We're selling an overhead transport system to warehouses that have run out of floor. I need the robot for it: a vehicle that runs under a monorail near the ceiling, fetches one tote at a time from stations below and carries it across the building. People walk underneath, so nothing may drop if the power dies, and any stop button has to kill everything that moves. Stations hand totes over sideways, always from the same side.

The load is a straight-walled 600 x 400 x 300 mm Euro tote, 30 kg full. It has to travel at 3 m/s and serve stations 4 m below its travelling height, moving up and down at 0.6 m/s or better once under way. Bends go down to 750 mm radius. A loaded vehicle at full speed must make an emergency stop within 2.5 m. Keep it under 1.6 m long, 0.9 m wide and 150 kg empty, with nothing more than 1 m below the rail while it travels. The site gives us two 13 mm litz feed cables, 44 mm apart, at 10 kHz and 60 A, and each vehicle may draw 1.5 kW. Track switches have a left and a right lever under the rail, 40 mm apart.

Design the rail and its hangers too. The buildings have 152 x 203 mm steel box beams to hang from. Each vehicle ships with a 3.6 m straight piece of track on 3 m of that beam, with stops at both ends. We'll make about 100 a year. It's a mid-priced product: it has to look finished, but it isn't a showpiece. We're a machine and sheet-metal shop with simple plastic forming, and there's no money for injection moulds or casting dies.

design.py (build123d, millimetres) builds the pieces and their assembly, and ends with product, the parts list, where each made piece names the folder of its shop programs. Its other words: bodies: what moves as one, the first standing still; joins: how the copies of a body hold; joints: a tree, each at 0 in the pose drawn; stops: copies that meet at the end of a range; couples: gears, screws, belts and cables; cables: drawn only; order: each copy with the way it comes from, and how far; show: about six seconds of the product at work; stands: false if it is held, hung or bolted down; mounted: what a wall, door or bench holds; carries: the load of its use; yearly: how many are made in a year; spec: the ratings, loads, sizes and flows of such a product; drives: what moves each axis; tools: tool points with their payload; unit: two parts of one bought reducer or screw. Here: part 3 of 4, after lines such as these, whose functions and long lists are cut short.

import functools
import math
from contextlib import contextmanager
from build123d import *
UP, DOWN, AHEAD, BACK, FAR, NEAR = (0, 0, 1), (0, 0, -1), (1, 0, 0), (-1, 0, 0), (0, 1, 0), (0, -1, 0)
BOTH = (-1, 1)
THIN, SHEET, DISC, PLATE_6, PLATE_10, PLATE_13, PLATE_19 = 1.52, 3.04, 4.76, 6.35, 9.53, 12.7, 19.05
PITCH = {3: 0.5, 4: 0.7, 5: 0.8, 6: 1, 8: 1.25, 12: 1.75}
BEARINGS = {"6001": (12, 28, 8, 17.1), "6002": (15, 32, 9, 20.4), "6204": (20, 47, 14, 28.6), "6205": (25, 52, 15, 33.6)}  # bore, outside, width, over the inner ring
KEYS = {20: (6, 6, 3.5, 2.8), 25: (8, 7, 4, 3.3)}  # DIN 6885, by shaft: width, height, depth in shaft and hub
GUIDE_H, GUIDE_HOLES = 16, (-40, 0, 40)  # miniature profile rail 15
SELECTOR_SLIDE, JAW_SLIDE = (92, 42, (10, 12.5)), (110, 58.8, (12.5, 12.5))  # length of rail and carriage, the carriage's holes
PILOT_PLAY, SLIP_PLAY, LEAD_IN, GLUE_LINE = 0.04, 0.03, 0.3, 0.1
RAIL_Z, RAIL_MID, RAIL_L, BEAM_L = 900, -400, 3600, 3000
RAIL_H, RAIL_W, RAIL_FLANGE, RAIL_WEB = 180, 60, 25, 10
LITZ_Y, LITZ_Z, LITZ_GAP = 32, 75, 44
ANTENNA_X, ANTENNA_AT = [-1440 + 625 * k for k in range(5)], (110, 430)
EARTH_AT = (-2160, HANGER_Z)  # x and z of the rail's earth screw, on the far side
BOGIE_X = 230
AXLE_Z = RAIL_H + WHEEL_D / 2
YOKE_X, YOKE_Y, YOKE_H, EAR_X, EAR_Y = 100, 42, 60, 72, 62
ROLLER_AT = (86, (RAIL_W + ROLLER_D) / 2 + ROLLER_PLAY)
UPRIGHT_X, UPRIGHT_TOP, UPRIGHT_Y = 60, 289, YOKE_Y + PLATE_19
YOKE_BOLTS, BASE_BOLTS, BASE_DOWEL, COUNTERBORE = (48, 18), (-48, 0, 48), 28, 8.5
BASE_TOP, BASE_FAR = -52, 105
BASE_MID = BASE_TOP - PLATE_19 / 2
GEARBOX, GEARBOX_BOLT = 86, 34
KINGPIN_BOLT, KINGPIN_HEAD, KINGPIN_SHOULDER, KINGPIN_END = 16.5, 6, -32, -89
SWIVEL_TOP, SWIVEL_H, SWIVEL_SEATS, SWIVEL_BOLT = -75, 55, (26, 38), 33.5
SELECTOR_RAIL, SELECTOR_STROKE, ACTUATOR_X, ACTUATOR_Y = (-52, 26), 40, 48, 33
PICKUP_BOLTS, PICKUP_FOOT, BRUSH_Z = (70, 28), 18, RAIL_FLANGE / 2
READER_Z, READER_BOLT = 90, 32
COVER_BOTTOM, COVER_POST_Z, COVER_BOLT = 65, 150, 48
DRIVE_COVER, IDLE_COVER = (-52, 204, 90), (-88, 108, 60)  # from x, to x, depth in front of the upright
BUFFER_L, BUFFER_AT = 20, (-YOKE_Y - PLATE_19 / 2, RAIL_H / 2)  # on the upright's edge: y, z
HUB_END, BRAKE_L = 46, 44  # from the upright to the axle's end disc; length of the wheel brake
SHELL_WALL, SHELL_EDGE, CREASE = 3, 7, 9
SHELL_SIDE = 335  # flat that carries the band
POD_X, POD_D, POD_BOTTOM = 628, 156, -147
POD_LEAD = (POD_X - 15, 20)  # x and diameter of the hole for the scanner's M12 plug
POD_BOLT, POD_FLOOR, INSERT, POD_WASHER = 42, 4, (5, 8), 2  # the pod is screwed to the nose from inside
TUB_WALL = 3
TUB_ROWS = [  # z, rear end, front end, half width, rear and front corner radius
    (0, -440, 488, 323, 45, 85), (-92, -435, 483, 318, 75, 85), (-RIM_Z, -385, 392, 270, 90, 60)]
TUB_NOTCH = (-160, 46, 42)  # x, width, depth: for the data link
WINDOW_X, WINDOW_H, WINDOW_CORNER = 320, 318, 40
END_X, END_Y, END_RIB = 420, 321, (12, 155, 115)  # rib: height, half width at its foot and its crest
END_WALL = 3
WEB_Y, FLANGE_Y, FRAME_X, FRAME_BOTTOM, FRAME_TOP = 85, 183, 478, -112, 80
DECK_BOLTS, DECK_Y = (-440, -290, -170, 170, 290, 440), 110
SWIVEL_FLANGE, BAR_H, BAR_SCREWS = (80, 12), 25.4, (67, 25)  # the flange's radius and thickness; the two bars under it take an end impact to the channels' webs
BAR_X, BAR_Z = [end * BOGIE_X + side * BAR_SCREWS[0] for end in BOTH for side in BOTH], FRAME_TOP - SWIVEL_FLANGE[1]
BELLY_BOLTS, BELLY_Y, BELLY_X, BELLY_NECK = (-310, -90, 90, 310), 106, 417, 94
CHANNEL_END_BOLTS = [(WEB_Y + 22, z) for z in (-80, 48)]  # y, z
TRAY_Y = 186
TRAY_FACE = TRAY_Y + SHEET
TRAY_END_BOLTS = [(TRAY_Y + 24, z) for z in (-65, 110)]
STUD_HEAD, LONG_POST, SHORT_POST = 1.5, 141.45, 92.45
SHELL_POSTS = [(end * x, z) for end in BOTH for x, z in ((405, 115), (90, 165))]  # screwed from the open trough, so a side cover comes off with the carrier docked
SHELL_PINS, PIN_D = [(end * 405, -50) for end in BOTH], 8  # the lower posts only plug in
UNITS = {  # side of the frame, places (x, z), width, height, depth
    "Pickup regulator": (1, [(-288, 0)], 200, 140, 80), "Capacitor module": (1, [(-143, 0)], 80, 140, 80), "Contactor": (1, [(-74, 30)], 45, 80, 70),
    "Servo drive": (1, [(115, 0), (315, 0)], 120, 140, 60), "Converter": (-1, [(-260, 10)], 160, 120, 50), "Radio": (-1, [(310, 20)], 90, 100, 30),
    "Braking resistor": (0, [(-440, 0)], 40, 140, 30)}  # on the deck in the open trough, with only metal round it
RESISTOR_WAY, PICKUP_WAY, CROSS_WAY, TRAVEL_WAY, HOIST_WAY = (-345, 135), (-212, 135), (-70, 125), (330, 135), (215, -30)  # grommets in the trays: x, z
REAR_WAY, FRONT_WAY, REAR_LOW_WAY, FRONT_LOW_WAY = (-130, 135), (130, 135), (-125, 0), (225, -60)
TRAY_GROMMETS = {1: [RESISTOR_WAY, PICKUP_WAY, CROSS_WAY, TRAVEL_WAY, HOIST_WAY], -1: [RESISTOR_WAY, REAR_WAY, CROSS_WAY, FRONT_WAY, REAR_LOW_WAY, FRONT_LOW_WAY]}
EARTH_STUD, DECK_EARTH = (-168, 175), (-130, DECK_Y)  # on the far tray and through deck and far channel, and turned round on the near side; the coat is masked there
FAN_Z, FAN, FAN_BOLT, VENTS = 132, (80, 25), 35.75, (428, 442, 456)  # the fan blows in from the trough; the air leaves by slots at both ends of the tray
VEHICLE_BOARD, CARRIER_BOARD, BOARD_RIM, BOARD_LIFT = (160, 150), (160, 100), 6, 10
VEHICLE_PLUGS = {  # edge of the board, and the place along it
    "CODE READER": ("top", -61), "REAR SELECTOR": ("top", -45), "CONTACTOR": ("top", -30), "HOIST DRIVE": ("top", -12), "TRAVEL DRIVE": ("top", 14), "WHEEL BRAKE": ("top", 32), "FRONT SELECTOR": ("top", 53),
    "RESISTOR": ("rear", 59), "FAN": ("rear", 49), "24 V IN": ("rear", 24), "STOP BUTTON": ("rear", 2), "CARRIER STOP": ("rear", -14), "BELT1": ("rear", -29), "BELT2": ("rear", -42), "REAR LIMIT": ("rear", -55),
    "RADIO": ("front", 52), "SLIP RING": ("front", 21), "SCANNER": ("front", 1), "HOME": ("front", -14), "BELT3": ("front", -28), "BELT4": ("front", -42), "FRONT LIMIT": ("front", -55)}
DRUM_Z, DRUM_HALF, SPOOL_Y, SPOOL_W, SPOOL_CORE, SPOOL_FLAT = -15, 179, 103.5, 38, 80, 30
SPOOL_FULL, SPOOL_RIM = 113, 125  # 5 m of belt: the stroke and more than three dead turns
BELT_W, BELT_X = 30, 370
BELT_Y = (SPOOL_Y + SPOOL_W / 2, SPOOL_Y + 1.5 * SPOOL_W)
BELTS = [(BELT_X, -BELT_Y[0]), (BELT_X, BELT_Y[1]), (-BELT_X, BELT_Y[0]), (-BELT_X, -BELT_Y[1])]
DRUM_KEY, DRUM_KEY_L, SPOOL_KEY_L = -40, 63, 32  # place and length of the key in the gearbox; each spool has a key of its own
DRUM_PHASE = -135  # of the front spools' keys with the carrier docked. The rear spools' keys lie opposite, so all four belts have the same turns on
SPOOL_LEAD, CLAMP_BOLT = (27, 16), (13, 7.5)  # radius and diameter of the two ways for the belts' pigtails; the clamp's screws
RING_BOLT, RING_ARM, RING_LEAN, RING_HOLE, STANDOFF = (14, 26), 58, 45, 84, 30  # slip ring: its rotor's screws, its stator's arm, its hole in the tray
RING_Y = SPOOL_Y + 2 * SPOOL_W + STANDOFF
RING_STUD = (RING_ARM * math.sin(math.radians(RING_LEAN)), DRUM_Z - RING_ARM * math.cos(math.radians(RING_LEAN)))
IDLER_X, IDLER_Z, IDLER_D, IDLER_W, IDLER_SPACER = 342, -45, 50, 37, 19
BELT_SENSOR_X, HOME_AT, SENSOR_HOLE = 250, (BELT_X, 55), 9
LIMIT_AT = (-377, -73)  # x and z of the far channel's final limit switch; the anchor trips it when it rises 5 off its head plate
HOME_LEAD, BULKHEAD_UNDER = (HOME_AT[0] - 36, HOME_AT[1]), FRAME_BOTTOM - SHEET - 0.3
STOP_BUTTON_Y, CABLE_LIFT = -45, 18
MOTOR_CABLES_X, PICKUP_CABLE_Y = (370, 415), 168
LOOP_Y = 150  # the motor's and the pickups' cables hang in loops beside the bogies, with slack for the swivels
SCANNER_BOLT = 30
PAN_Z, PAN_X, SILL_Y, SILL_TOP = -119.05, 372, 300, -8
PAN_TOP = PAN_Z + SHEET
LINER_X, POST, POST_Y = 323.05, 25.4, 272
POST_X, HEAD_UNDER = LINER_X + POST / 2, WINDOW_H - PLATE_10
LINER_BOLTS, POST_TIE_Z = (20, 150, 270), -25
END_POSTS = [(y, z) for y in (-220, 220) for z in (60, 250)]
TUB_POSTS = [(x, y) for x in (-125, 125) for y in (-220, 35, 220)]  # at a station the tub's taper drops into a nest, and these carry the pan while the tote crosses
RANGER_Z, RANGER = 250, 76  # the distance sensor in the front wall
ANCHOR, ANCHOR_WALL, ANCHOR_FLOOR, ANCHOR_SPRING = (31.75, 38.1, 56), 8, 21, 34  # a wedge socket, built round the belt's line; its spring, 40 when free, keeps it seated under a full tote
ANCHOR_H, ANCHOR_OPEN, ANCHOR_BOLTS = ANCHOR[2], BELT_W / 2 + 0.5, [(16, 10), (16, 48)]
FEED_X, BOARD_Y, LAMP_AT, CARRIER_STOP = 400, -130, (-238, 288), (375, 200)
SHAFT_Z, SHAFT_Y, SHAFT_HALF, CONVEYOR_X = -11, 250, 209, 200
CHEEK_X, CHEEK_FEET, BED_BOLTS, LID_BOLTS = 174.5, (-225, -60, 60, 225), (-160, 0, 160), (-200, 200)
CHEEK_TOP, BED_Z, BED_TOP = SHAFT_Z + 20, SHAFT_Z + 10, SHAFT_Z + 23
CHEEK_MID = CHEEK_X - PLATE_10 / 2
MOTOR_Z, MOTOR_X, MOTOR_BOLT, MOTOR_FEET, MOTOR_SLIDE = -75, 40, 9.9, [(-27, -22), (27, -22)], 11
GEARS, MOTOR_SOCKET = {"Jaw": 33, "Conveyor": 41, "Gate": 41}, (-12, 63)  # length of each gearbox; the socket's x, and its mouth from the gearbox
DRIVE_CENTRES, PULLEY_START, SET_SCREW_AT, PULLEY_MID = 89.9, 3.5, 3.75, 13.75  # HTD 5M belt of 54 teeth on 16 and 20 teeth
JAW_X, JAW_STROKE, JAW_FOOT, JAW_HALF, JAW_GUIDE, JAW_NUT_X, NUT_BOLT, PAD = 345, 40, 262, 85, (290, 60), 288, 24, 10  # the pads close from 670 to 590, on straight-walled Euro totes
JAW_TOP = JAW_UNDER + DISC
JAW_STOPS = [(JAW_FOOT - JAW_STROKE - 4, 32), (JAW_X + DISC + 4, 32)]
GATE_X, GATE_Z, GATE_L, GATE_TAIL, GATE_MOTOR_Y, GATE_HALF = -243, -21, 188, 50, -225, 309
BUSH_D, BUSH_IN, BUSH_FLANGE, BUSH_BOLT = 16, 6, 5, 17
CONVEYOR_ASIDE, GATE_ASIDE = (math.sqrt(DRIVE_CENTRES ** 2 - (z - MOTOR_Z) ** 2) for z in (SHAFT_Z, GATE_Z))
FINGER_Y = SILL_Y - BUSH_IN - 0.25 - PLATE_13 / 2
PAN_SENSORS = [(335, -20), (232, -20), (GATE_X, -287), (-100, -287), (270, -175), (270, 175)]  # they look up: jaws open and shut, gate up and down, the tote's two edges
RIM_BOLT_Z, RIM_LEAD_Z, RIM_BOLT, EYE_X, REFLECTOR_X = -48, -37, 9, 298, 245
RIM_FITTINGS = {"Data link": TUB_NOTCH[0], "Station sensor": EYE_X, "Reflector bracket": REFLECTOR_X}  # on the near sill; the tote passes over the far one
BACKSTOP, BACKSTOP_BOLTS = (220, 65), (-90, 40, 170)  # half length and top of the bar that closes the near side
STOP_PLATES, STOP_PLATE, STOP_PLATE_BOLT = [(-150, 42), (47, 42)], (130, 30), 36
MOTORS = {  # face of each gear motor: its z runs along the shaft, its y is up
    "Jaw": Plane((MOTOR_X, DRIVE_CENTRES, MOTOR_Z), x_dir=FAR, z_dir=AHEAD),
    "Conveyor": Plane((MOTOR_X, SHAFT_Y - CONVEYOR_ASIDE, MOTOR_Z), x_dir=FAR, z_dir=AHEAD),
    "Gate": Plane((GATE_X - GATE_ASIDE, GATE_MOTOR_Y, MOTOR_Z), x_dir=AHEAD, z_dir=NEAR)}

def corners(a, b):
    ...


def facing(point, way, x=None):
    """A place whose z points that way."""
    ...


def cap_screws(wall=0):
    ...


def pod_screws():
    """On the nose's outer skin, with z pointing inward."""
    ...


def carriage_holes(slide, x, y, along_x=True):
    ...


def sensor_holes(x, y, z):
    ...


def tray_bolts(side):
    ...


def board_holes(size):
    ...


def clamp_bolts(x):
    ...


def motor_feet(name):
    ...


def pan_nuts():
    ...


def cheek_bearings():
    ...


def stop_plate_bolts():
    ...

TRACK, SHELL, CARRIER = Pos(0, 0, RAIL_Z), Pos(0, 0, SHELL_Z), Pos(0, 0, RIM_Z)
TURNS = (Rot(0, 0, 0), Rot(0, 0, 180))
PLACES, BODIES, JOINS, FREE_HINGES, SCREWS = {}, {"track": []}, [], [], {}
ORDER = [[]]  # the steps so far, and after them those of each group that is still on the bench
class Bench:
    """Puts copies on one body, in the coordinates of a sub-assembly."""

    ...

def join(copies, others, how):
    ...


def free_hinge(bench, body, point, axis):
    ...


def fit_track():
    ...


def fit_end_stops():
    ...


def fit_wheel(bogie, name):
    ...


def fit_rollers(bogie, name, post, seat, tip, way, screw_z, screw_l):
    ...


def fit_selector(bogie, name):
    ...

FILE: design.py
def fit_bogie(name, driven):
    bogie = Bench(TRACK * Pos(BOGIE_X if driven else -BOGIE_X, 0, 0), f"{name} bogie")
    with bogie.group(bogie.body, UP, 100):
        fit_wheel(bogie, name)
        fit_rollers(bogie, f"{name} upper", "Upper roller post", AXLE_Z - YOKE_H / 2, RAIL_H, DOWN, AXLE_Z + YOKE_H / 2, 75)
        bogie.put("Upright", Pos(), NEAR, 80)
        bogie.screws(8, 25, [(x, COUNTERBORE - UPRIGHT_Y, AXLE_Z + z) for x, z in corners(*YOKE_BOLTS)], NEAR)
        with bogie.group(f"{name} base", FAR, 60):
            base = bogie.put("Bogie base")
            join(bogie.stand("Dowel", [(x * BASE_DOWEL, 11 - YOKE_Y, BASE_MID) for x in BOTH], NEAR), base, "press")
            bogie.put("Kingpin", Pos(0, 0, BASE_TOP), UP, 100)
            bogie.screws(6, 20, [(x, y, BASE_TOP + KINGPIN_HEAD) for x, y in corners(KINGPIN_BOLT, KINGPIN_BOLT)], UP)
            fit_selector(bogie, name)
            fit_rollers(bogie, f"{name} lower", "Lower roller post", BASE_TOP, 0, UP, BASE_TOP - PLATE_19, 35)
            bogie.stand("Up-stop", [(x * ROLLER_AT[0], 0, BASE_TOP) for x in BOTH], UP)
            bogie.screws(8, 35, [(x * ROLLER_AT[0], 0, BASE_TOP - PLATE_19) for x in BOTH], DOWN)
        bogie.screws(8, 25, [(x, COUNTERBORE - UPRIGHT_Y, BASE_MID) for x in BASE_BOLTS], NEAR)
        with bogie.group(f"{name} pickup", FAR, 100):
            bogie.put("Pickup", Pos(0, 0, LITZ_Z))
            bogie.put("Pickup plate", Pos(), FAR)
            bogie.screws(6, 16, [(x, BASE_FAR + PLATE_6, LITZ_Z + z) for x, z in corners(*PICKUP_BOLTS)], FAR)
            bogie.stand("Earth brush", [(0, BASE_FAR, BRUSH_Z)], NEAR)
            bogie.stand("Earth lug", [(0, BASE_FAR + PLATE_6, BRUSH_Z)], FAR)
            bogie.screws(5, 16, [(0, BASE_FAR + PLATE_6 + 1, BRUSH_Z)], FAR)
        bogie.screws(6, 16, [(x * PICKUP_FOOT, BASE_FAR + PLATE_6, BASE_MID) for x in BOTH], FAR)
        outward, unit, grip, length = (1, ("Travel motor", "Travel sleeve"), GEARBOX - 10, 90) if driven else (-1, ("Wheel brake", "Wheel brake hub"), 6, 20)
        bogie.stand("Buffer", [(outward * UPRIGHT_X, *BUFFER_AT)], (outward, 0, 0))
        bogie.unit(*unit, f"{name} wheel", facing((0, -UPRIGHT_Y, AXLE_Z), NEAR), NEAR, 60)
        bogie.on(f"{name} wheel").stand("Axle disc", [(0, -UPRIGHT_Y - HUB_END, AXLE_Z)], NEAR, 60)
        bogie.on(f"{name} wheel").screws(8, 20, [(0, -UPRIGHT_Y - HUB_END - DISC, AXLE_Z)], NEAR, "Button screw", 60)
        bogie.screws(6, length, [(x, -UPRIGHT_Y - grip, AXLE_Z + z) for x, z in corners(GEARBOX_BOLT, GEARBOX_BOLT)], NEAR)
        if not driven:
            bogie.stand("Code reader", [(0, -UPRIGHT_Y, READER_Z)], NEAR)
            bogie.screws(5, 12, [(x * READER_BOLT, -UPRIGHT_Y - 3, READER_Z) for x in BOTH], NEAR)
        depth = (DRIVE_COVER if driven else IDLE_COVER)[2]
        for out in range(0, depth, 30):
            bogie.stand("Standoff M5", [(0, -UPRIGHT_Y - out, COVER_POST_Z)], NEAR)
        bogie.put("Drive cover" if driven else "Idle cover", Pos(), NEAR, 120)
        bogie.buttons(5, 10, [(0, -UPRIGHT_Y - depth - THIN, COVER_POST_Z)], NEAR)
        bogie.buttons(5, 10, [(x * COVER_BOLT, -YOKE_Y - PLATE_19 / 2, UPRIGHT_TOP + THIN) for x in BOTH], UP)


def fit_sensor(bench, x, y, z):
    bench.put("Sensor", Pos(x, y, z), UP, 12)
    bench.screws(3, 10, sensor_holes(x, y, z + 7), UP)


def fit_channel(side):
    """With its nuts, belt-break sensors, limit switch and drum bearing."""
    channel = side.put("Channel")
    side.clinch(6, channel, [(x, DECK_Y, FRAME_TOP - SHEET) for x in DECK_BOLTS], DOWN)
    side.clinch(5, channel, [(x, BELLY_Y, FRAME_BOTTOM + SHEET) for x in BELLY_BOLTS], UP)
    side.clinch(5, channel, [(*DECK_EARTH, FRAME_TOP - SHEET)], DOWN)
    side.put("Limit switch", facing((LIMIT_AT[0], WEB_Y - SHEET, LIMIT_AT[1]), FAR), NEAR)
    side.stand("Switch nut", [(LIMIT_AT[0], WEB_Y, LIMIT_AT[1])], FAR)
    for end in BOTH:
        side.clinch(6, channel, [(end * (FRAME_X - SHEET), y, z) for y, z in CHANNEL_END_BOLTS], (-end, 0, 0))
    for x, y in BELTS[1:3]:
        fit_sensor(side, math.copysign(BELT_SENSOR_X, x), y, FRAME_BOTTOM + SHEET)
    housing = side.stand("Drum housing", [(0, WEB_Y, DRUM_Z)], FAR, 110)
    outer, inner = side.bearing("6205", "drum", [(0, WEB_Y + BEARINGS["6205"][2], DRUM_Z)], NEAR)
    join(outer, housing, "press")
    return inner


def on_drum(y, belt_x=1):
    """A place on the drum's axis, with x toward the key of a front or a rear spool."""
    return facing((0, y, DRUM_Z), FAR) * Rot(0, 0, DRUM_PHASE + 180 * (belt_x < 0))


def fit_spool(drum, belt_x, y):
    seat, out = drum.within(on_drum(y - SPOOL_W / 2, belt_x)), (0, 0, math.copysign(1, y))
    seat.put("Spool key", facing((12.5 - KEYS[25][2], 0, SPOOL_W / 2), AHEAD, UP), AHEAD, 12)
    with seat.group(f"spool {len(PLACES['Spool key'])}", out, 90):
        spool = seat.put("Spool")
        seat.put("Belt tail", Pos(), BACK)
        seat.put("Belt clamp", Pos(), BACK)
        seat.buttons(4, 12, clamp_bolts(-SPOOL_FLAT - 4), BACK)
    join(seat.put("Wound belt", Pos(0, 0, (SPOOL_W - BELT_W) / 2) * Rot(0, 0, -DRUM_PHASE), "wound"), spool, "tie")


def fit_slip_ring(frame):
    """On the far end of the drum, through the power tray; both far belts plug into its rotor."""
    rotor, arm = frame.on("drum").within(on_drum(RING_Y)), lambda y: [(RING_STUD[0], y, RING_STUD[1])]
    rotor.stand("Standoff M5", [(x, y, -STANDOFF) for x, y in corners(*RING_BOLT)], UP)
    frame.stand("Standoff M5", arm(TRAY_FACE), FAR)
    frame.step(frame.copies("Slip ring stator", facing((0, RING_Y, DRUM_Z), FAR) * Rot(0, 0, -RING_LEAN)) + rotor.copies("Slip ring rotor", Pos()), FAR, 40)
    rotor.buttons(5, 12, [(x, y, 4) for x, y in corners(*RING_BOLT)], UP)
    frame.buttons(5, 10, arm(TRAY_FACE + STANDOFF + 1), FAR)


def fit_hoist(frame):
    drum, inside = frame.on("drum"), WEB_Y - SHEET
    square = lambda y: [(x, y, DRUM_Z + z) for x, z in corners(GEARBOX_BOLT, GEARBOX_BOLT)]
    rings = fit_channel(frame.within(TURNS[1]))
    frame.step(frame.copies("Hoist motor", facing((0, -inside, DRUM_Z), FAR)) + drum.copies("Hoist sleeve", on_drum(-inside)), FAR, 40)
    frame.screws(6, 90, square(GEARBOX - 10 - inside), FAR)
    with frame.group("drum shaft", FAR, 220):
        shaft = drum.put("Drum shaft", on_drum(0))
        drum.within(on_drum(DRUM_KEY)).put("Drum key", facing((12.5 - KEYS[25][2], 0, 0), AHEAD, UP), AHEAD, 12)
    drum.put("Middle spacer", on_drum(GEARBOX + 1 - inside), FAR, 180)
    with frame.group("far channel", FAR, 200):
        rings += fit_channel(frame)
        frame.screws(6, 16, square(inside), NEAR)
    join(rings, shaft, "press")  # each bearing slides to its seat, and is drawn over the last 15 by its inner ring
    frame.put("Cross tube", [facing((x * IDLER_X, -inside, IDLER_Z), FAR) for x in BOTH], DOWN, 90)
    frame.stand("Idler axle", [(x * IDLER_X, 0, IDLER_Z) for x in BOTH], FAR, 380)
    for side in BOTH:
        out = (0, side, 0)
        drum.stand("Drum spacer", [(0, side * (WEB_Y + BEARINGS["6205"][2]), DRUM_Z)], out, 90)
        for y in BELT_Y:
            fit_spool(drum, *next(belt for belt in BELTS if belt[1] == side * y))
        drum.stand("Washer M8", [(0, side * (SPOOL_Y + 2 * SPOOL_W), DRUM_Z)], out)
        drum.buttons(8, 20, [(0, side * (SPOOL_Y + 2 * SPOOL_W + 2), DRUM_Z)], out)
    for k, (belt_x, belt_y) in enumerate(BELTS, 1):
        stack = frame.within(facing((math.copysign(IDLER_X, belt_x), 0, IDLER_Z), (0, math.copysign(1, belt_y), 0)))
        idler, start, end = stack.on(f"idler {k}"), abs(belt_y) - IDLER_W / 2, WEB_Y + 3 * IDLER_SPACER + IDLER_W
        for z in range(WEB_Y, int(start), IDLER_SPACER):
            stack.put("Idler spacer", Pos(0, 0, z), UP, 110)
        with stack.group(idler.body, UP, 90):
            wheel, seat = idler.put("Idler", Pos(0, 0, start)), BEARINGS["6002"][2]
            join(idler.bearing("6002", "frame", [(0, 0, start + seat)], DOWN)[0], wheel, "press")
            stack.put("Idler spacer", Pos(0, 0, start + seat))
            join(idler.bearing("6002", "frame", [(0, 0, start + IDLER_W - seat)], UP)[0], wheel, "press")
        for z in range(int(start) + IDLER_W, end, IDLER_SPACER):
            stack.put("Idler spacer", Pos(0, 0, z), UP, 60)
        stack.put("Washer M6", Pos(0, 0, end))
        stack.screws(6, 16, [(0, 0, end + 1.6)], UP, "Button screw")
        free_hinge(stack, idler.body, (0, 0, abs(belt_y)), UP)

def fit_board(bench, piece, size, place):
    seat = bench.within(place)
    seat.stand("Standoff M3", [(x, y, 0) for x, y in board_holes(size)], UP, 10)
    seat.put(piece, Pos(0, 0, BOARD_LIFT))
    seat.screws(3, 6, [(x, y, BOARD_LIFT + 1.6) for x, y in board_holes(size)], UP)


def fit_frame(frame):
    top = FRAME_TOP + PLATE_6
    frame.put("Swivel bar", [Pos(x, 0, BAR_Z) for x in BAR_X], UP, 90)
    for side in BOTH:
        frame.buttons(8, 20, [(x, side * WEB_Y, BAR_Z - BAR_H / 2) for x in BAR_X], (0, side, 0))
    with frame.group("deck", UP, 80):
        deck = frame.put("Deck plate", Pos(0, 0, FRAME_TOP))
        for x, name in ((BOGIE_X, "drive"), (-BOGIE_X, "idle")):
            swivel = Bench(TRACK * Pos(x, 0, SWIVEL_TOP), "frame")
            with swivel.group(f"{name} swivel", DOWN, 40):
                housing = swivel.put("Swivel housing")
                for depth, way in zip(SWIVEL_SEATS, (UP, DOWN)):
                    cup, cone = swivel.unit("Taper cup", "Taper cone", f"{name} bogie", facing((0, 0, -depth), way), way)
                    join(cup, housing, "press")
                join(swivel.put("Lip seal", Pos(0, 0, -7)), housing, "press")
            frame.screws(6, 16, [(x + a, b, top) for a, b in corners(SWIVEL_BOLT, SWIVEL_BOLT)], UP)
        frame.put("Stop button", Pos(0, STOP_BUTTON_Y, top), UP, 50)
        frame.stand("Panel nut", [(0, STOP_BUTTON_Y, FRAME_TOP)], DOWN, 45)
    frame.screws(6, 16, [(x, y * DECK_Y, top) for x in DECK_BOLTS for y in BOTH], UP)
    frame.screws(6, 30, [(x, y * BAR_SCREWS[1], top) for x in BAR_X for y in BOTH], UP)  # through deck and swivel flange into the bars
    frame.put("Braking resistor", Pos(*UNITS["Braking resistor"][1][0], top))
    frame.screws(5, 12, [(x, y, top + 3) for x, y in tray_bolts(0)], UP)
    for turn in TURNS:  # one screw bonds the deck, a channel, a brush and a tray
        earth = frame.within(turn * Pos(*DECK_EARTH, top))
        earth.put("Earth lug", Rot(0, 0, 90))
        earth.put("Earth lug", Pos(0, 0, 1) * Rot(0, 0, -90))
        earth.screws(5, 16, [(0, 0, 2)], UP)
    join(frame.put("Cable holder", [facing((x, 50, top), UP, FAR) for x in MOTOR_CABLES_X]), deck, "glue")
    join(frame.put("Cable holder", [Pos(x, PICKUP_CABLE_Y, FRAME_TOP) for x in (-20, 150)]), ["Channel-2"], "glue")
    for x, name in ((BOGIE_X, "drive"), (-BOGIE_X, "idle")):
        fit_bogie(name, x > 0)
        pin = Bench(TRACK * Pos(x, 0, 0), f"{name} bogie")
        pin.stand("Kingpin nut", [(0, 0, SWIVEL_TOP - SWIVEL_H)], DOWN, 180)
        pin.stand("Catch disc", [(0, 0, BASE_TOP + KINGPIN_END)], DOWN, 170)
        pin.screws(8, 20, [(0, 0, BASE_TOP + KINGPIN_END - DISC)], DOWN)
    for turn, name in zip(TURNS, ("front", "rear")):
        end = frame.within(turn)
        with end.group(f"{name} bulkhead", AHEAD, 80):
            bulkhead = end.put("Bulkhead")
            for place in cap_screws(SHELL_WALL + SHEET):
                end.within(place).clinch(4, bulkhead, [(0, 0, 0)], DOWN)
            join(end.stand("Belly filler", [(0, 0, BULKHEAD_UNDER)], DOWN), bulkhead, "glue")
        end.screws(6, 12, [(FRAME_X + SHEET, side * y, z) for side in BOTH for y, z in CHANNEL_END_BOLTS], AHEAD)


def fit_belly(frame):
    with frame.group("belly", DOWN, 40):
        belly = frame.put("Belly plate", Pos(0, 0, FRAME_BOTTOM - SHEET))
        join(frame.put("Small grommet", Pos(*HOME_LEAD, FRAME_BOTTOM - SHEET)), belly, "snap")
        fit_sensor(frame.within(Pos(*HOME_AT, FRAME_BOTTOM - SHEET) * Rot(180, 0, 0)), 0, 0, 0)
    frame.buttons(5, 10, [(x, y * BELLY_Y, FRAME_BOTTOM - SHEET) for x in BELLY_BOLTS for y in BOTH], DOWN)


def fit_tray(frame, side, piece):
    out = (0, side, 0)
    on_tray = lambda x, z, y=TRAY_FACE: facing((x, side * y, z), out, (-side, 0, 0))
    with frame.group(piece.lower(), UP, 320):
        sheet = frame.put(piece)
        frame.clinch(5, sheet, [(x, side * TRAY_Y, z) for x, z in tray_bolts(side)], (0, -side, 0))
        earth = frame.within(facing((side * EARTH_STUD[0], side * TRAY_Y, EARTH_STUD[1]), (0, -side, 0), UP))
        earth.clinch(5, sheet, [(0, 0, -SHEET)], DOWN)
        earth.put("Earth lug")
        earth.screws(5, 8, [(0, 0, 1)], UP)
        for end in BOTH:
            frame.clinch(6, sheet, [(end * (FRAME_X - SHEET), side * y, z) for y, z in TRAY_END_BOLTS], (-end, 0, 0))
        join(frame.put("Grommet", [on_tray(x, z, TRAY_Y) for x, z in TRAY_GROMMETS[side]], out), sheet, "snap")
        for name, unit in UNITS.items():
            if unit[0] == side:
                frame.put(name, [on_tray(x, z) for x, z in unit[1]], out)
        frame.screws(5, 8, [(x, side * (TRAY_FACE + 3), z) for x, z in tray_bolts(side)], out)
        if side < 0:
            fit_board(frame, "Vehicle board", VEHICLE_BOARD, on_tray(0, 0))
        else:
            frame.clinch(5, sheet, [(RING_STUD[0], TRAY_Y, RING_STUD[1])], NEAR)
            fan = lambda y: [(x, y, FAN_Z + z) for x, z in corners(FAN_BOLT, FAN_BOLT)]
            frame.clinch(4, sheet, fan(TRAY_Y), NEAR)
            frame.unit("Fan frame", "Fan rotor", "frame", on_tray(0, FAN_Z), out)
            frame.screws(4, 35, fan(TRAY_FACE + FAN[1]), out)
    for end in BOTH:
        frame.screws(6, 12, [(end * (FRAME_X + SHEET), side * y, z) for y, z in TRAY_END_BOLTS], (end, 0, 0))


def fit_posts(bench, cover, post, points, way):
    join(bench.stand("Bonding stud", points, way), cover, "glue")
    length = LONG_POST if post == "Long post" else SHORT_POST
    bench.stand(post, [Vector(point) + Vector(way) * (STUD_HEAD + length / 2) for point in points], way)


def fit_scanner(nose):
    pod, seats = nose.within(Pos(POD_X, 0, POD_BOTTOM)), lambda z: [(x, y, z) for x, y in corners(SCANNER_BOLT, SCANNER_BOLT)]
    with pod.group("scanner pod", DOWN, 100):
        cup = pod.put("Scanner pod")
        join(pod.stand("Insert", seats(0), DOWN, 12), cup, "press")
        for place in pod_screws():
            join(nose.within(place).put("Insert", Pos(0, 0, -0.3), UP, 12), cup, "press")
    for place in pod_screws():
        nose.within(place).put("Rubber washer", Pos(0, 0, SHELL_WALL), UP, 10)
        nose.within(place).buttons(4, 12, [(0, 0, SHELL_WALL + POD_WASHER)], UP)
    pod.put("Scanner", Pos(), DOWN)
    pod.buttons(4, 10, seats(-2.5), DOWN)


def fit_shell(frame):
    for turn, piece in zip(TURNS, ("Front cap", "Rear cap")):
        end = frame.within(turn)
        with end.group(piece.lower(), AHEAD, 80):
            end.put(piece)
            if piece == "Front cap":
                fit_scanner(end)
        for place in cap_screws():
            end.within(place).buttons(4, 10, [(0, 0, 0)], UP)
    for turn, name in zip(TURNS, ("near", "far")):
        side = frame.within(turn)
        with side.group(f"{name} side cover", NEAR, 170):
            shell = side.put("Side shell")
            fit_posts(side, shell, "Long post", [(x, SHELL_WALL - SHELL_SIDE, z) for x, z in SHELL_POSTS + SHELL_PINS], FAR)
            side.stand("Locating pin", [(x, SHELL_WALL - SHELL_SIDE + STUD_HEAD + LONG_POST, z) for x, z in SHELL_PINS], FAR)
            band = side.put("Band", Pos(), NEAR)
            join(shell + side.put("Side fairing", Pos(0, -GLUE_LINE, 0), NEAR), band, "glue")
        side.screws(6, 16, [(x, -TRAY_Y, z) for x, z in SHELL_POSTS], FAR)


def fit_motor(carrier, name):
    motor, body = carrier.within(MOTORS[name].location), f"{name.lower()} motor"
    with carrier.group(body, UP, 120):
        motor.put("Motor bracket")
        motor.unit(f"{name} motor", f"{name} motor shaft", body, Pos(), DOWN, 60)
        motor.screws(3, 8, [(x, y, SHEET) for x, y in corners(MOTOR_BOLT, MOTOR_BOLT)], UP)
        motor.on(body).put("Motor pulley", Pos(0, 0, PULLEY_START))
        motor.on(body).set_screw(Pos(0, 0, PULLEY_START), 3, SET_SCREW_AT)
    slack = math.copysign(MOTOR_SLIDE - 1, driven_shaft(name)[0])  # it is set down near its shaft, pushed into the slack belt, and drawn tight
    ORDER[-1][-1] = {"put": ["@" + body], "path": [motor.way((slack, 0, 0)), motor.way((0, 0, -22)), [0, 0, 160]]}
    carrier.screws(5, 8, [(x, y, PAN_TOP + SHEET) for x, y in motor_feet(name)], UP)
    free_hinge(motor, body, (0, 0, 0), UP)


def driven_shaft(name):
    """Where that motor's belt leads, on the motor's face."""
    return {"Jaw": (-DRIVE_CENTRES, 0), "Conveyor": (CONVEYOR_ASIDE, SHAFT_Z - MOTOR_Z), "Gate": (GATE_ASIDE, GATE_Z - MOTOR_Z)}[name]


def fit_driven_pulley(bench, name, way, travel):
    place = MOTORS[name].location * Pos(*driven_shaft(name), PULLEY_START)
    bench.put("Driven pulley", place, way, travel)
    return place


def fit_drive_belt(carrier, name):
    """The endless belt goes over its shaft before that is borne at both ends; the motor's slotted feet tighten it."""
    x, y = driven_shaft(name)
    carrier.put("Drive belt", MOTORS[name].location * Pos(0, 0, PULLEY_START + PULLEY_MID) * Rot(0, 0, math.degrees(math.atan2(y, x))), "threaded")


def fit_jaws(carrier):
    for turn, body in zip(TURNS, ("front jaw", "rear jaw")):
        end = carrier.within(turn)
        jaw, (x, y) = end.on(body), JAW_GUIDE
        end.put("Jaw rail", [Pos(x, side * y, PAN_TOP) for side in BOTH])
        end.screws(3, 10, [(x + a, side * y, PAN_TOP + 5.5) for side in BOTH for a in GUIDE_HOLES], UP)
        jaw.put("Jaw carriage", [Pos(x + JAW_STROKE / 2, side * y, PAN_TOP) for side in BOTH], AHEAD, 90)
        end.stand("Standoff M5", [(a, b, PAN_TOP) for a, b in JAW_STOPS], UP)
        PLACES["Standoff M5"][-2:] = [place * Rot(0, 0, 30) for place in PLACES["Standoff M5"][-2:]]  # a flat faces the jaw
        plate = jaw.put("Jaw")
        jaw.screws(3, 8, [(a, b, JAW_TOP) for side in BOTH for a, b in carriage_holes(JAW_SLIDE, x + JAW_STROKE / 2, side * y)], UP)
        join(jaw.stand("Jaw pad", [(JAW_X, 0, 55)], BACK), plate, "glue")


def fit_conveyor(carrier):
    """A cassette that lifts out whole for a change of its two drive belts; the conveyor belts come off sideways in place."""
    shafts = [carrier.on(body) for body in ("conveyor", "jaw screw")]
    axes = [facing((0, y, z), AHEAD) for y, z in cheek_bearings()]
    for shaft, (y, z) in zip(shafts, cheek_bearings()):
        free_hinge(carrier, shaft.body, (0, y, z), AHEAD)

    def cheek(piece, end):
        plate = carrier.put(piece)
        for shaft, (y, z) in zip(shafts, cheek_bearings()):
            join(carrier.bearing("6001", shaft.body, [(end * (CHEEK_X - 8), y, z)], (end, 0, 0))[0], plate, "press")

    with carrier.group("conveyor", UP, 240):
        cheek("Rear cheek", -1)
        for shaft, piece, place in zip(shafts, ("Conveyor shaft", "Lead screw"), axes):
            shaft.put(piece, place, AHEAD, 160)
        for shaft, name in zip(shafts, ("Conveyor", "Jaw")):
            shaft.set_screw(fit_driven_pulley(shaft, name, AHEAD, 280), 5, SET_SCREW_AT)
        for name in ("Jaw", "Conveyor"):
            fit_drive_belt(carrier, name)
        with carrier.group("front cheek", AHEAD, 160):
            cheek("Cheek", 1)
        for end, name, nut in ((1, "front", "Right lead nut"), (-1, "rear", "Left lead nut")):
            out = (end, 0, 0)
            for shaft, (y, z) in zip(shafts, cheek_bearings()):
                hub = facing((end * CHEEK_X, y, z), out)
                shaft.put("Conveyor pulley" if y else "Shaft collar", hub, out, 140)
                shaft.set_screw(hub, *((5, 9) if y else (6, 6.5)))
            carrier.on(f"{name} jaw").put(nut, Pos(end * JAW_NUT_X, 0, MOTOR_Z), out)
            carrier.unit("Return stud", "Return pulley", f"{name} return", facing((end * CHEEK_X, -SHAFT_Y, SHAFT_Z), out), out)
            carrier.stand("Nut M12", [(end * (CHEEK_X - PLATE_10), -SHAFT_Y, SHAFT_Z)], (-end, 0, 0))
            free_hinge(carrier, f"{name} return", (end * CONVEYOR_X, -SHAFT_Y, SHAFT_Z), AHEAD)
        for turn in TURNS:
            carrier.within(turn).put("Belt bed")
            carrier.within(turn).screws(5, 45, [(CONVEYOR_X + 11.5, y, BED_Z) for y in BED_BOLTS], AHEAD)
        carrier.put("Conveyor belt", [facing((x * CONVEYOR_X, -SHAFT_Y, SHAFT_Z), AHEAD) for x in BOTH], "threaded")
    carrier.screws(4, 12, [(x * CHEEK_MID, y, PAN_Z) for x in BOTH for y in CHEEK_FEET], DOWN)
    for end, body in ((1, "front jaw"), (-1, "rear jaw")):
        carrier.on(body).screws(4, 12, [(end * JAW_NUT_X, y * NUT_BOLT, JAW_TOP + 7) for y in BOTH], UP)


def fit_gate(carrier, pan):
    gate = carrier.on("gate")
    bolts = lambda y: [(GATE_X + a * BUSH_BOLT, y, GATE_Z) for a in BOTH]
    for side in BOTH:
        carrier.clinch(4, pan, bolts(side * (SILL_Y - SHEET)), (0, -side, 0))
    with carrier.group("gate", UP, 120):
        gate.stand("Gate shaft", [(GATE_X, 0, GATE_Z)], NEAR)
        gate.set_screw(fit_driven_pulley(gate, "Gate", NEAR, 100), 5, SET_SCREW_AT)
        fit_drive_belt(carrier, "Gate")
        for side in BOTH:
            hub = facing((GATE_X, side * FINGER_Y, GATE_Z), NEAR)
            gate.put("Gate finger", hub, (0, side, 0))
            gate.set_screw(hub, 5, 0)
    for side in BOTH:
        carrier.stand("Flanged bush", [(GATE_X, side * SILL_Y, GATE_Z)], (0, side, 0))
        carrier.buttons(4, 10, bolts(side * (SILL_Y + BUSH_FLANGE)), (0, side, 0))


def fit_anchor(anchor):
    """Round the belt's line, on the head plate. The lock nut preloads the spring; the carrier is levelled by drawing the belt round its wedge."""
    under = -PLATE_10 - ANCHOR_SPRING
    anchor.put("Belt anchor")
    anchor.put("Anchor stud", Pos(0, 0, 13), DOWN)
    anchor.put("Anchor spring", Pos(0, 0, under), DOWN, 60)
    anchor.stand("Large washer M8", [(0, 0, under)], DOWN)
    anchor.stand("Lock nut M8", [(0, 0, under - 2)], DOWN)
    for piece in ("Belt end", "Belt wedge", "Anchor cover"):
        anchor.put(piece, Pos(), FAR)
    anchor.buttons(4, 10, [(x, ANCHOR_OPEN + SHEET, z) for x, z in ANCHOR_BOLTS], FAR)


def fit_end_wall(end, piece):
    posts = lambda z: [(POST_X, y * POST_Y, z) for y in BOTH]
    inside = LINER_X - THIN
    end.stand("Corner post", posts(0), UP, 120)
    end.screws(8, 20, posts(PAN_Z), DOWN)
    for side in BOTH:
        end.put("Post spacer", facing((POST_X, side * (POST_Y + POST / 2), POST_TIE_Z), (0, side, 0)))
        end.buttons(8, 30, [(POST_X, side * SILL_Y, POST_TIE_Z)], (0, side, 0))
    with end.group(f"head under {piece.lower()}", UP, 80):
        end.put("Head plate", Pos(0, 0, HEAD_UNDER))
        end.put("Docking cone", Pos(BELT_X, 0, WINDOW_H))
        end.screws(8, 30, [(BELT_X, 0, HEAD_UNDER)], DOWN)
        for x, y in BELTS[:2]:
            fit_anchor(end.within(Pos(x, y, WINDOW_H)))
    end.buttons(8, 25, posts(WINDOW_H), UP)
    end.put("Liner", Pos(), UP, 340)
    end.buttons(5, 10, [(inside, y * POST_Y, z) for y in BOTH for z in LINER_BOLTS], BACK)
    end.stand("Signal lamp", [(inside, *LAMP_AT)], BACK)
    end.stand("Panel nut", [(LINER_X, *LAMP_AT)], AHEAD, 100)
    if piece == "Front end cover":
        end.stand("Distance sensor", [(LINER_X, 0, RANGER_Z)], AHEAD, 100)
        end.buttons(5, 10, [(inside, y * 25, RANGER_Z) for y in BOTH], BACK)
    with end.group(piece.lower(), AHEAD, 130):
        fit_posts(end, end.put(piece), "Short post", [(END_X - END_WALL, y, z) for y, z in END_POSTS], BACK)
        if piece == "Rear end cover":
            end.stand("Stop button", [(CARRIER_STOP[0], -END_Y, CARRIER_STOP[1])], NEAR, 50)
            end.stand("Panel nut", [(CARRIER_STOP[0], END_WALL - END_Y, CARRIER_STOP[1])], FAR, 45)
    end.buttons(6, 12, [(inside, y, z) for y, z in END_POSTS], BACK)


def fit_carrier(carrier):
    pan = carrier.put("Pan")
    carrier.clinch(5, pan, [(x, y, PAN_Z) for x, y in pan_nuts()], DOWN)
    for piece, x in RIM_FITTINGS.items():
        bolts = lambda y: [(x + a * RIM_BOLT, y, RIM_BOLT_Z) for a in BOTH]
        grip, length = (PLATE_6, 12) if piece == "Reflector bracket" else (SHEET, 10)
        carrier.clinch(4, pan, bolts(SHEET - SILL_Y), FAR)
        carrier.stand(piece, [(x, -SILL_Y, RIM_BOLT_Z)], NEAR)
        carrier.buttons(4, length, bolts(-SILL_Y - grip), NEAR)
    carrier.clinch(5, pan, [(x, SHEET - SILL_Y, RIM_BOLT_Z) for x in BACKSTOP_BOLTS], FAR)
    carrier.put("Backstop", Pos(), NEAR)
    carrier.buttons(5, 12, [(x, -SILL_Y - PLATE_6, RIM_BOLT_Z) for x in BACKSTOP_BOLTS], NEAR)
    carrier.stand("Stop plate", [(x, -SILL_Y - PLATE_6, z) for x, z in STOP_PLATES], NEAR)
    carrier.buttons(5, 10, [(x, -SILL_Y - PLATE_6 - SHEET, z) for x, z in stop_plate_bolts()], NEAR)
    for x, y in PAN_SENSORS:
        fit_sensor(carrier, x, y, PAN_TOP)
    fit_board(carrier, "Carrier board", CARRIER_BOARD, Pos(0, BOARD_Y, PAN_TOP))
    fit_jaws(carrier)
    fit_conveyor(carrier)
    fit_gate(carrier, pan)
    for name in MOTORS:
        fit_motor(carrier, name)
    for turn, piece in zip(TURNS, ("Front end cover", "Rear end cover")):
        fit_end_wall(carrier.within(turn), piece)
    with carrier.group("tub", DOWN, 150):
        tub = carrier.put("Tub")
        fit_posts(carrier, tub, "Long post", [(x, y, TUB_ROWS[2][0] + TUB_WALL) for x, y in TUB_POSTS], UP)
        join(carrier.put("Front deck") + carrier.put("Rear deck"), tub, "glue")
    carrier.screws(6, 16, [(x, y, PAN_TOP) for x, y in TUB_POSTS], UP)
    carrier.put("Conveyor lid", Pos(0, 0, CHEEK_TOP))
    carrier.buttons(4, 10, [(x * CHEEK_MID, y, CHEEK_TOP + THIN) for x in BOTH for y in LID_BOLTS], UP)


ON_TRACK, ON_FRAME, ON_CARRIER = Bench(TRACK, "track"), Bench(SHELL, "frame"), Bench(CARRIER, "carrier")
ON_DRIVE, ON_IDLE = Bench(TRACK * Pos(BOGIE_X, 0, 0), "drive bogie"), Bench(TRACK * Pos(-BOGIE_X, 0, 0), "idle bogie")

fit_track()
with ON_FRAME.group("vehicle", AHEAD, 1900):  # run on at the rail's open end
    fit_hoist(ON_FRAME)
    fit_frame(ON_FRAME)
    fit_tray(ON_FRAME, 1, "Power tray")
    fit_slip_ring(ON_FRAME)
    fit_tray(ON_FRAME, -1, "Signal tray")
    fit_shell(ON_FRAME)
    fit_belly(ON_FRAME)
fit_end_stops()
with ON_CARRIER.group("carrier", DOWN, 100):
    fit_carrier(ON_CARRIER)


# ---------------------------------------------------------------- belts and cables

CABLES = []


def cable(d, finish, bench, *route):
    """Straight runs between the route's points, with bends of 3.5 diameters; a bench in the route carries the points after it."""
    stops = []
    for item in route:
        if isinstance(item, Bench):
            bench = item
        else:
            stops.append((bench.body, Vector(bench.point(item))))
    through = []
    for k, ((body_a, a), (body_b, b)) in enumerate(zip(stops, stops[1:])):
        way, bend = (b - a).normalized(), min(3.5 * d, 0.45 * (b - a).length)
        through += [[body_a, list(a + way * (bend if k else 0)), list(way)], [body_b, list(b - way * (bend if k < len(stops) - 2 else 0)), list(way)]]
    CABLES.append({"d": d, "finish": finish, "through": through})


def belt_start(x, y):
    """Front belts leave the top of their spools, rear belts the bottom."""
    return (0, y, DRUM_Z + math.copysign(SPOOL_FULL / 2 + 3, x))


def lay_belts():
    for x, y in BELTS:
        out = [math.copysign(1, x), 0, 0]
        points = [(belt_start(x, y), out), ((out[0] * IDLER_X, y, IDLER_Z + BELT_X - IDLER_X), out), ((x, y, IDLER_Z), DOWN)]
        CABLES.append({"d": 6, "finish": "white plastic", "through": [*[["frame", ON_FRAME.point(p), way] for p, way in points], ["carrier", ON_CARRIER.point((x, y, WINDOW_H + ANCHOR_H)), DOWN]]})
    for x, y in BELTS[1:3]:  # the far belts' pigtails, through the spools to the slip ring's sockets
        cable(5, "red plastic", ON_FRAME.on("drum").within(on_drum(0, x)), (-SPOOL_LEAD[0], 0, y + BELT_W / 2), (-SPOOL_LEAD[0], 0, RING_Y - 12))


def lay_track_cables():
    ends = [RAIL_MID + end * RAIL_L / 2 for end in BOTH]
    for side in BOTH:
        cable(13, "#b8c0d0 plastic", ON_TRACK, *[(x, LITZ_Y, LITZ_Z + side * LITZ_GAP / 2) for x in ends])
    cable(13, "#5fb0a8 plastic", ON_TRACK, *[(RAIL_MID + end * BEAM_L / 2, *ANTENNA_AT) for end in BOTH])
    cable(4, "green plastic", ON_TRACK, *[(x, RAIL_WEB / 2 + 3.5, EARTH_AT[1]) for x in (ends[0], EARTH_AT[0] - 20)])  # earth comes with the feed line


def through(grommet, place, *ys):
    """Points along one of the six places in a grommet."""
    return [(grommet[0] + 8 * math.cos(place * math.pi / 3), y, grommet[1] + 8 * math.sin(place * math.pi / 3)) for y in ys]


def terminal(unit, along, z=100, copy=0):
    """Down from that height into a unit's plug strip."""
    side, places, _, height, _ = UNITS[unit]
    x, middle = places[copy]
    return [(x + along, side * (TRAY_FACE + 20), top) for top in (z, middle + height / 2 + 3)]


def board_plug(name, lead=22):
    """Into a plug of the vehicle board, from that far off its edge."""
    (edge, at), y = VEHICLE_PLUGS[name], -TRAY_FACE - BOARD_LIFT - 7
    if edge == "top":
        return [(at, y, VEHICLE_BOARD[1] / 2 + out) for out in (lead, 0)]
    return [((VEHICLE_BOARD[0] / 2 + out) * (1 if edge == "front" else -1), y, at) for out in (lead, 0)]


def resistor_lead(along, y):
    _, [(x, _)], _, length, _ = UNITS["Braking resistor"]
    return [(x + along, out, FRAME_TOP + PLATE_6 + 20) for out in (length / 2 + 3, y)]


def lay_power_cables():
    y, power, encoder = TRAY_FACE + 20, "orange plastic", "green plastic"
    pickup = [(60, 88, LITZ_Z - 56), (60, 88, -15), (60, 140, -15)]
    cable(6, power, ON_DRIVE, *pickup, ON_FRAME, *[(x, PICKUP_CABLE_Y, FRAME_TOP + CABLE_LIFT) for x in (BOGIE_X + pickup[0][0], -120)], *through(PICKUP_WAY, 0, 155), *terminal("Pickup regulator", 84, PICKUP_WAY[1]))
    cable(6, power, ON_IDLE, *pickup, ON_FRAME, (-263, LOOP_Y, 182), (-268, LOOP_Y, PICKUP_WAY[1]), *through(PICKUP_WAY, 3, LOOP_Y), *terminal("Pickup regulator", 68, PICKUP_WAY[1]))
    cable(6, power, ON_FRAME, *terminal("Pickup regulator", 91)[::-1], *terminal("Capacitor module", -15))
    cable(6, power, ON_FRAME, *terminal("Capacitor module", 18)[::-1], *terminal("Contactor", -13))
    cable(6, power, ON_FRAME, *terminal("Contactor", 13)[::-1], (-50, y + 36, 100), (55, y + 36, 100), *terminal("Servo drive", -50))
    cable(6, power, ON_FRAME, *terminal("Servo drive", 50)[::-1], *terminal("Servo drive", -50, copy=1))
    cable(6, power, ON_FRAME, *resistor_lead(-8, 130), *through(RESISTOR_WAY, 1, 150, 280), (80, 280, 142), *terminal("Servo drive", -35, 142))
    cable(6, power, ON_FRAME, *terminal("Capacitor module", 0, 132)[::-1], *through(CROSS_WAY, 2, 240, -245), (-250, -245, 132), *terminal("Converter", -40, 132))
    socket_y = -UPRIGHT_Y - GEARBOX / 2
    for across, (x, place, along, finish) in zip(MOTOR_CABLES_X, ((120, 3, 7, power), (174, 0, 23, encoder))):  # travel motor
        cable(6, finish, ON_DRIVE, (x, socket_y, AXLE_Z - 52), (x, socket_y, 50), ON_FRAME, (across, -LOOP_Y, 155), *[(across, a, FRAME_TOP + PLATE_6 + CABLE_LIFT) for a in (-LOOP_Y, 100)],
              *through(TRAVEL_WAY, place, 150), *terminal("Servo drive", along, TRAVEL_WAY[1], 1))
    socket_y = GEARBOX / 2 + 52 + SHEET - WEB_Y
    for x, out, place, along, z, finish in ((120, 55, 3, 35, 116, power), (174, 38, 0, 20, 128, encoder)):  # hoist motor
        way = through(HOIST_WAY, place, out, 228)
        cable(6, finish, ON_FRAME, (x, socket_y, DRUM_Z), (x, out, DRUM_Z), *way, (*way[1][:2], z), *terminal("Servo drive", along, z))


def lay_earth_wires():
    """From each bogie's brush, in a slack loop, to the deck, and from there to both trays: either brush earths it all."""
    brush = [(x, BASE_FAR + PLATE_6 + 3.5, BRUSH_Z) for x in (-20, -50)]
    z = FRAME_TOP + PLATE_6 + 4
    lug = lambda side, way: [(side * DECK_EARTH[0], side * (DECK_EARTH[1] + way * out), z) for out in (42, 20)]
    cable(3, "green plastic", ON_IDLE, *brush, ON_FRAME, (-275, 150, 110), (-150, 140, z + 4), (-150, 68, z), *lug(1, -1))
    cable(3, "green plastic", ON_DRIVE, *brush, ON_FRAME, (130, 150, 125), (100, 135, z), (100, 0, z), *lug(-1, -1))
    for side in BOTH:
        cable(3, "green plastic", ON_FRAME, *lug(side, 1)[::-1], *[(side * EARTH_STUD[0], side * (TRAY_Y - 3.5), EARTH_STUD[1] - down) for down in (50, 20)])


def lay_signal_cables():
    y, grey, stop = -TRAY_FACE - BOARD_LIFT - 7, "grey plastic", "yellow plastic"
    for start, place, name in (([*terminal("Servo drive", -30, 150, 1)[::-1], (200, 268, 150)], 1, "TRAVEL DRIVE"), ([*terminal("Servo drive", -10, 125)[::-1], (70, 256, 125)], 0, "HOIST DRIVE"),
                               (terminal("Contactor", 0, 95)[::-1], 4, "CONTACTOR")):
        cable(5, grey, ON_FRAME, *start, *through(CROSS_WAY, place, start[-1][1], y), *board_plug(name))
    cable(3, grey, ON_FRAME, (-FAN[0] / 2, TRAY_FACE + 20, FAN_Z), *through(CROSS_WAY, 5, TRAY_FACE + 20, y - 18), (-100, y - 18, 80), *board_plug("FAN", 30))
    cable(5, stop, ON_FRAME, (-22, RING_Y + 58, DRUM_Z), (-78, RING_Y + 58, DRUM_Z), *through(CROSS_WAY, 3, RING_Y + 58, y - 26), (-112, y - 26, 20), *board_plug("CARRIER STOP"))
    cable(5, "black rubber", ON_FRAME, (22, RING_Y + 58, DRUM_Z), (100, RING_Y + 58, DRUM_Z), *through(HOIST_WAY, 5, RING_Y + 58, 60), *through(FRONT_LOW_WAY, 1, -20, y), *board_plug("SLIP RING"))
    cable(3, stop, ON_FRAME, *resistor_lead(10, 95), (-385, 95, 92), (-385, -120, 92), *through(RESISTOR_WAY, 0, -150, y - 50), (-140, y - 50, 90), *board_plug("RESISTOR"))
    selector = [(ACTUATOR_X, ACTUATOR_Y + 70, BASE_TOP + 11), (ACTUATOR_X, 135, BASE_TOP + 11)]
    cable(4, grey, ON_DRIVE, *selector, ON_FRAME, (120, 150, 100), (80, 60, 100), (80, -120, 100), *through(FRONT_WAY, 3, -155, y), *board_plug("FRONT SELECTOR"))
    cable(4, grey, ON_IDLE, *selector, ON_FRAME, (-100, 150, 100), (-90, 60, 100), (-90, -120, 100), *through(REAR_WAY, 5, -155, y), (-100, y, 100), *board_plug("REAR SELECTOR", 25))
    beside = -UPRIGHT_Y - 25
    cable(4, grey, ON_IDLE, (0, beside, READER_Z - 34), (0, beside, -10), ON_FRAME, (-200, -150, 105), *through(REAR_WAY, 4, -155, y), (-110, y, 90), *board_plug("CODE READER", 15))
    cable(4, grey, ON_IDLE, (-15, beside, AXLE_Z - 50), (-15, beside, 165), (-48, beside, 135), (-48, beside, -10), ON_FRAME, (-240, -160, 110), *through(REAR_WAY, 2, -165, y - 10), (0, y - 10, 142), *board_plug("WHEEL BRAKE", 30))
    for unit, along, name in (("Converter", 60, "24 V IN"), ("Radio", 0, "RADIO")):
        cable(5, "black rubber", ON_FRAME, *terminal(unit, along, 105)[::-1], (math.copysign(160, UNITS[unit][1][0][0]), y, 105), *board_plug(name, 45))
    cable(4, stop, ON_FRAME, (-10, STOP_BUTTON_Y, 48), (-80, STOP_BUTTON_Y, 48), *through(REAR_LOW_WAY, 1, -50, y), *board_plug("STOP BUTTON"))
    for end, way, name in ((-1, through(REAR_LOW_WAY, 4, -40, y - 8), "REAR LIMIT"), (1, through(FRONT_LOW_WAY, 5, -30, y - 8), "FRONT LIMIT")):
        x, z = -end * LIMIT_AT[0], LIMIT_AT[1]
        cable(3, stop, ON_FRAME, (x, -end * (WEB_Y - SHEET - 32), z), (x, -end * 30, z), (end * 280, -end * 30, z), *way, *board_plug(name))
    floor = FRAME_BOTTOM + SHEET + 3.5
    for (x, belt_y), grommet, place, name in zip(BELTS, (FRONT_LOW_WAY,) * 2 + (REAR_LOW_WAY,) * 2, (3, 4, 5, 3), ("BELT3", "BELT4", "BELT2", "BELT1")):
        way = through(grommet, place, math.copysign(100, belt_y), y)
        cable(3, grey, ON_FRAME, *[(math.copysign(BELT_SENSOR_X - out, x), belt_y, floor) for out in (14, 28)], (*way[0][:2], floor), *way, *board_plug(name))
    x, home_y, z = *HOME_AT, FRAME_BOTTOM - SHEET - 4.5
    cable(3, grey, ON_FRAME, (x - 14, home_y, z), (HOME_LEAD[0] - 2, home_y, z), (HOME_LEAD[0] - 2, home_y, -85), *through(FRONT_LOW_WAY, 0, home_y, y - 14), *board_plug("HOME"))
    cable(4, grey, ON_FRAME, (POD_LEAD[0], 0, POD_BOTTOM + 28), (POD_LEAD[0], 0, -68), (520, 30, -68), (300, 30, -68), *through(FRONT_LOW_WAY, 2, 30, y), *board_plug("SCANNER"))

def lay_carrier_cables():
    z, floor, grey = PAN_TOP + BOARD_LIFT + 7, PAN_TOP + 3.5, "grey plastic"
    edge = lambda end, y: [(end * 225, y, -88), (end * 130, y, -88), (end * 105, y, z), (end * CARRIER_BOARD[0] / 2, y, z)]
    back = lambda x: [(x, -55, z), (x, BOARD_Y + CARRIER_BOARD[1] / 2, z)]
    front = lambda x: [(x, -205, z), (x, BOARD_Y - CARRIER_BOARD[1] / 2, z)]
    cable(5, "black rubber", ON_CARRIER, (FEED_X, BELT_Y[1], WINDOW_H + 22), (FEED_X, BELT_Y[1], -70), (100, BELT_Y[1], -70), (100, 20, -95), *back(55))  # 24 V and bus, from the front belt's plug
    x, height = CARRIER_STOP
    cable(5, "yellow plastic", ON_CARRIER, (-FEED_X, BELT_Y[0], WINDOW_H + 22), (-FEED_X, BELT_Y[0], height), (-x, END_Y - 100, height), (-x, END_Y - 45, height))  # both stop loops, from the rear belt's plug
    for name, route in (("Jaw", [(-65, 15, z), *back(-10)]), ("Conveyor", [(-87, 15, z), *back(-32)]), ("Gate", edge(-1, -100))):
        cable(4, "red plastic", ON_CARRIER.within(MOTORS[name].location), *[(MOTOR_SOCKET[0], 0, -GEARS[name] - MOTOR_SOCKET[1] - out) for out in (0, 21)], ON_CARRIER, *route)
    (open_x, y), (shut_x, _), *gate_sensors, near_edge, far_edge = PAN_SENSORS
    cable(3, grey, ON_CARRIER, (open_x - 14, y, floor), (290, y, floor), (250, -40, floor), (222, -45, floor), (222, -80, floor), *edge(1, -100))
    cable(3, grey, ON_CARRIER, (shut_x - 14, y, floor), (200, y, floor), (200, -110, -88), *edge(1, -110)[1:])
    for (x, y), route in zip(gate_sensors, ([(-185, -190, -88), (-140, -160, -88), *edge(-1, -160)[2:]], front(-50))):
        cable(3, grey, ON_CARRIER, (x + 14, y, floor), (x + 30, y, floor), *route)
    cable(3, grey, ON_CARRIER, *[(TUB_NOTCH[0], inward - SILL_Y, RIM_LEAD_Z) for inward in (0, 18)], (-120, -265, -80), *front(-20))
    for (x, y), route in ((far_edge, [(115, 0, -90), *back(30)]), (near_edge, front(50))):
        cable(3, grey, ON_CARRIER, (x - 14, y, floor), (x - 35, y, floor), *[(a, math.copysign(190, y), -85) for a in (200, 115)], *route)
    eye = RIM_BOLT_Z + 66
    cable(4, "#4a6a50 plastic", ON_CARRIER, (EYE_X, -SILL_Y - 15, eye), (EYE_X, -END_Y - 14, eye), (355, -END_Y - 16, eye), (385, -END_Y - 20, 40), (385, -290, 40), (385, -240, -70), (300, -160, -88), *edge(1, -160))
    for end in BOTH:  # signal lamps
        y = end * LAMP_AT[0]
        cable(3, grey, ON_CARRIER, (end * (LINER_X - THIN + 35), y, LAMP_AT[1]), (end * 390, y, LAMP_AT[1]), (end * 390, y, -40), (end * 390, -145, -70), (end * 350, -145, -48), (end * 240, -145, -48), *edge(end, -145))
    cable(4, grey, ON_CARRIER, (375, 0, RANGER_Z - RANGER / 2), (375, 0, 150), (375, -128, 100), (375, -128, -88), *edge(1, -128))


lay_belts()
lay_track_cables()
lay_power_cables()
lay_earth_wires()
lay_signal_cables()
lay_carrier_cables()


# ---------------------------------------------------------------- the list of pieces

def made(material, finish, *names):
    return {name: {"folder": name.lower().replace(" ", "_").replace("-", "_"), "material": material, "finish": finish} for name in names}


def bought(name, material, finish, grams, threads=(), **more):
    return {"bought": name, "material": material, "finish": finish, "grams": grams, **({"threads": list(threads)} if threads else {}), **more}


def threads(d, points, way, length, male=False, pitch=None):
    return [{"male": male, "d": d, "pitch": pitch or PITCH[d], "from": list(p), "to": list(Vector(p) + Vector(way) * length)} for p in points]


def ball_bearing(size):
    """The wheels' and the drum's are tight on both rings, and so have the larger clearance C3."""
    if size not in ("6204", "6205"):
        return {"bought": f"BEARING {size}"}
    bore, outside, width, _ = BEARINGS[size]
    return {"bought": f"ball bearing {size} 2RS C3, {bore} x {outside} x {width}", "material": "bearing steel 100Cr6", "finish": "steel"}


def gear_motor(name, rating, grams):
    sold_as = f"brushed DC motor 24 V 1.5 A with 36 mm planetary gearbox, {rating}"
    return {f"{name} motor": bought(sold_as, "steel and zinc", "steel", grams, threads(3, [(x, y, 0) for x, y in corners(MOTOR_BOLT, MOTOR_BOLT)], DOWN, 7)),
            f"{name} motor shaft": bought(sold_as, "steel C45", "steel", 11)}


ORIGIN = [(0, 0, 0)]
TRAVEL_SERVO = "servo gear motor 750 W, 300 V, 2.4 N m at 3000 rpm, with 24 V brake of 1.3 N m and absolute encoder, right-angle gearbox 6:1, hollow shaft 20"
HOIST_SERVO = "servo gear motor 750 W, 300 V, 2.4 N m at 3000 rpm, with 24 V brake of 6 N m and absolute encoder, right-angle gearbox 20:1, hollow shaft 25 F7"
LEAD_SCREW = "twin lead screw Tr12x3, right and left hand, 608 long, with two bronze block nuts"
GUIDE = "profile rail and carriage miniature 15, standard, 92 long, 4.61 kN"
LONG_GUIDE = "profile rail and carriage miniature 15, long, 110 long, 6.37 kN"
DAMPER = "hydraulic buffer with front flange and spring return, stroke 250, 3.6 kN, 810 J, to 3.5 m/s"
WHEEL_BRAKE = "power-off brake 15 N m, 24 V 10 W, flange 86, hub bore 20"
COOLING_FAN = "axial fan 80 x 80 x 25, 24 V, 64 m3/h"
GUIDE_ROLLER = "stud guide roller 40 x 16, M8, polyurethane on a sealed ball bearing"
RETURN_PULLEY = "idler timing pulley HTD 5M, 30 teeth, 15 mm belt, low flanges, on sealed ball bearings and a stud M12"
ACTUATOR = "micro linear actuator 24 V 0.6 A, 50 N, 130 mm/s, stroke 40, with two end switches"
SLIP_RING = "end-of-shaft slip ring with flanged rotor and torque arm, 8 ways of 10 A"
HOIST_BELT = "flat hoist belt 30 x 1, polyurethane with steel cords and four conductors, breaks at 6 kN"
TAPER = "taper roller bearing 32006, 30 x 55 x 17"
PIECES = {
    **made("ABS", "white plastic", "Front cap", "Rear cap", "Side shell", "Side fairing", "Tub", "Front deck", "Rear deck", "Front end cover", "Rear end cover", "Belly filler"),
    **made("PC", "#15171c plastic", "Band"),
    **made("PA12", "white plastic", "Scanner pod", "Belt clamp"),
    **made("aluminium 6063-T6", "aluminium", "Rail"),
    **made("mild steel S235", "#26282e paint", "Beam", "Packer", "Clamp plate", "Hanger head", "Hanger arm", "Hanger pad", "End stop"),
    **made("mild steel S235", "zinc steel", "Catch disc", "Axle disc", "Belt anchor"),
    **made("aluminium 6061-T6", "aluminium", "Yoke", "Upright", "Bogie base", "Wheel hub", "Upper roller post", "Lower roller post", "Swivel housing", "Selector plate", "Pickup plate", "Deck plate", "Swivel bar",
           "Drum housing", "Spool", "Idler", "Idler spacer", "Cross tube", "Long post", "Short post", "Corner post", "Post spacer", "Head plate", "Cheek", "Rear cheek", "Gate finger", "Belt wedge"),
    **made("aluminium 6061-T6", "black paint", "Antenna holder", "Backstop"),
    **made("aluminium 6061-T6", "white paint", "Reflector bracket"),
    **made("aluminium 5052-H32", "aluminium", "Belly plate", "Pan", "Conveyor lid", "Motor bracket"),
    **made("aluminium 5052-H32", "white paint", "Bulkhead", "Power tray", "Signal tray"),
    **made("aluminium 5052-H32", "#dde2ea paint", "Drive cover", "Idle cover"),
    **made("aluminium 5052-H32", "#26282e paint", "Channel", "Liner"),
    **made("alloy steel 42CrMo4", "steel", "Drive axle", "Kingpin", "Gate shaft"),
    **made("steel C45", "ground steel", "Drum shaft", "Idler axle", "Conveyor shaft"),
    **made("free-cutting steel 11SMnPb30", "steel", "Wheel spacer", "Drum spacer", "Middle spacer"),
    **made("stainless steel 304", "stainless steel", "Jaw", "Anchor cover", "Bearing keeper", "Stop plate"),
    **made("acetal (POM)", "white plastic", "Docking cone", "Belt bed", "Up-stop"),
    **made("rubber NBR", "black rubber", "Jaw pad"),
    **made("FR4", "green plastic", "Vehicle board", "Carrier board"),
    "Travel motor": bought(TRAVEL_SERVO, "aluminium and steel", "black paint", 5600),
    "Travel sleeve": bought(TRAVEL_SERVO, "steel", "steel", 270),
    "Hoist motor": bought(HOIST_SERVO, "aluminium and steel", "black paint", 6200),
    "Hoist sleeve": bought(HOIST_SERVO, "steel", "steel", 250),
    "Wheel brake": bought(WHEEL_BRAKE, "steel", "blackened steel", 1200),
    "Wheel brake hub": bought(WHEEL_BRAKE, "steel", "steel", 150),
    "Damper body": bought(DAMPER, "steel", "blackened steel", 1700),
    "Damper rod": bought(DAMPER, "steel", "chrome", 430),
    "Fan frame": bought(COOLING_FAN, "PBT-GF30", "black plastic", 48),
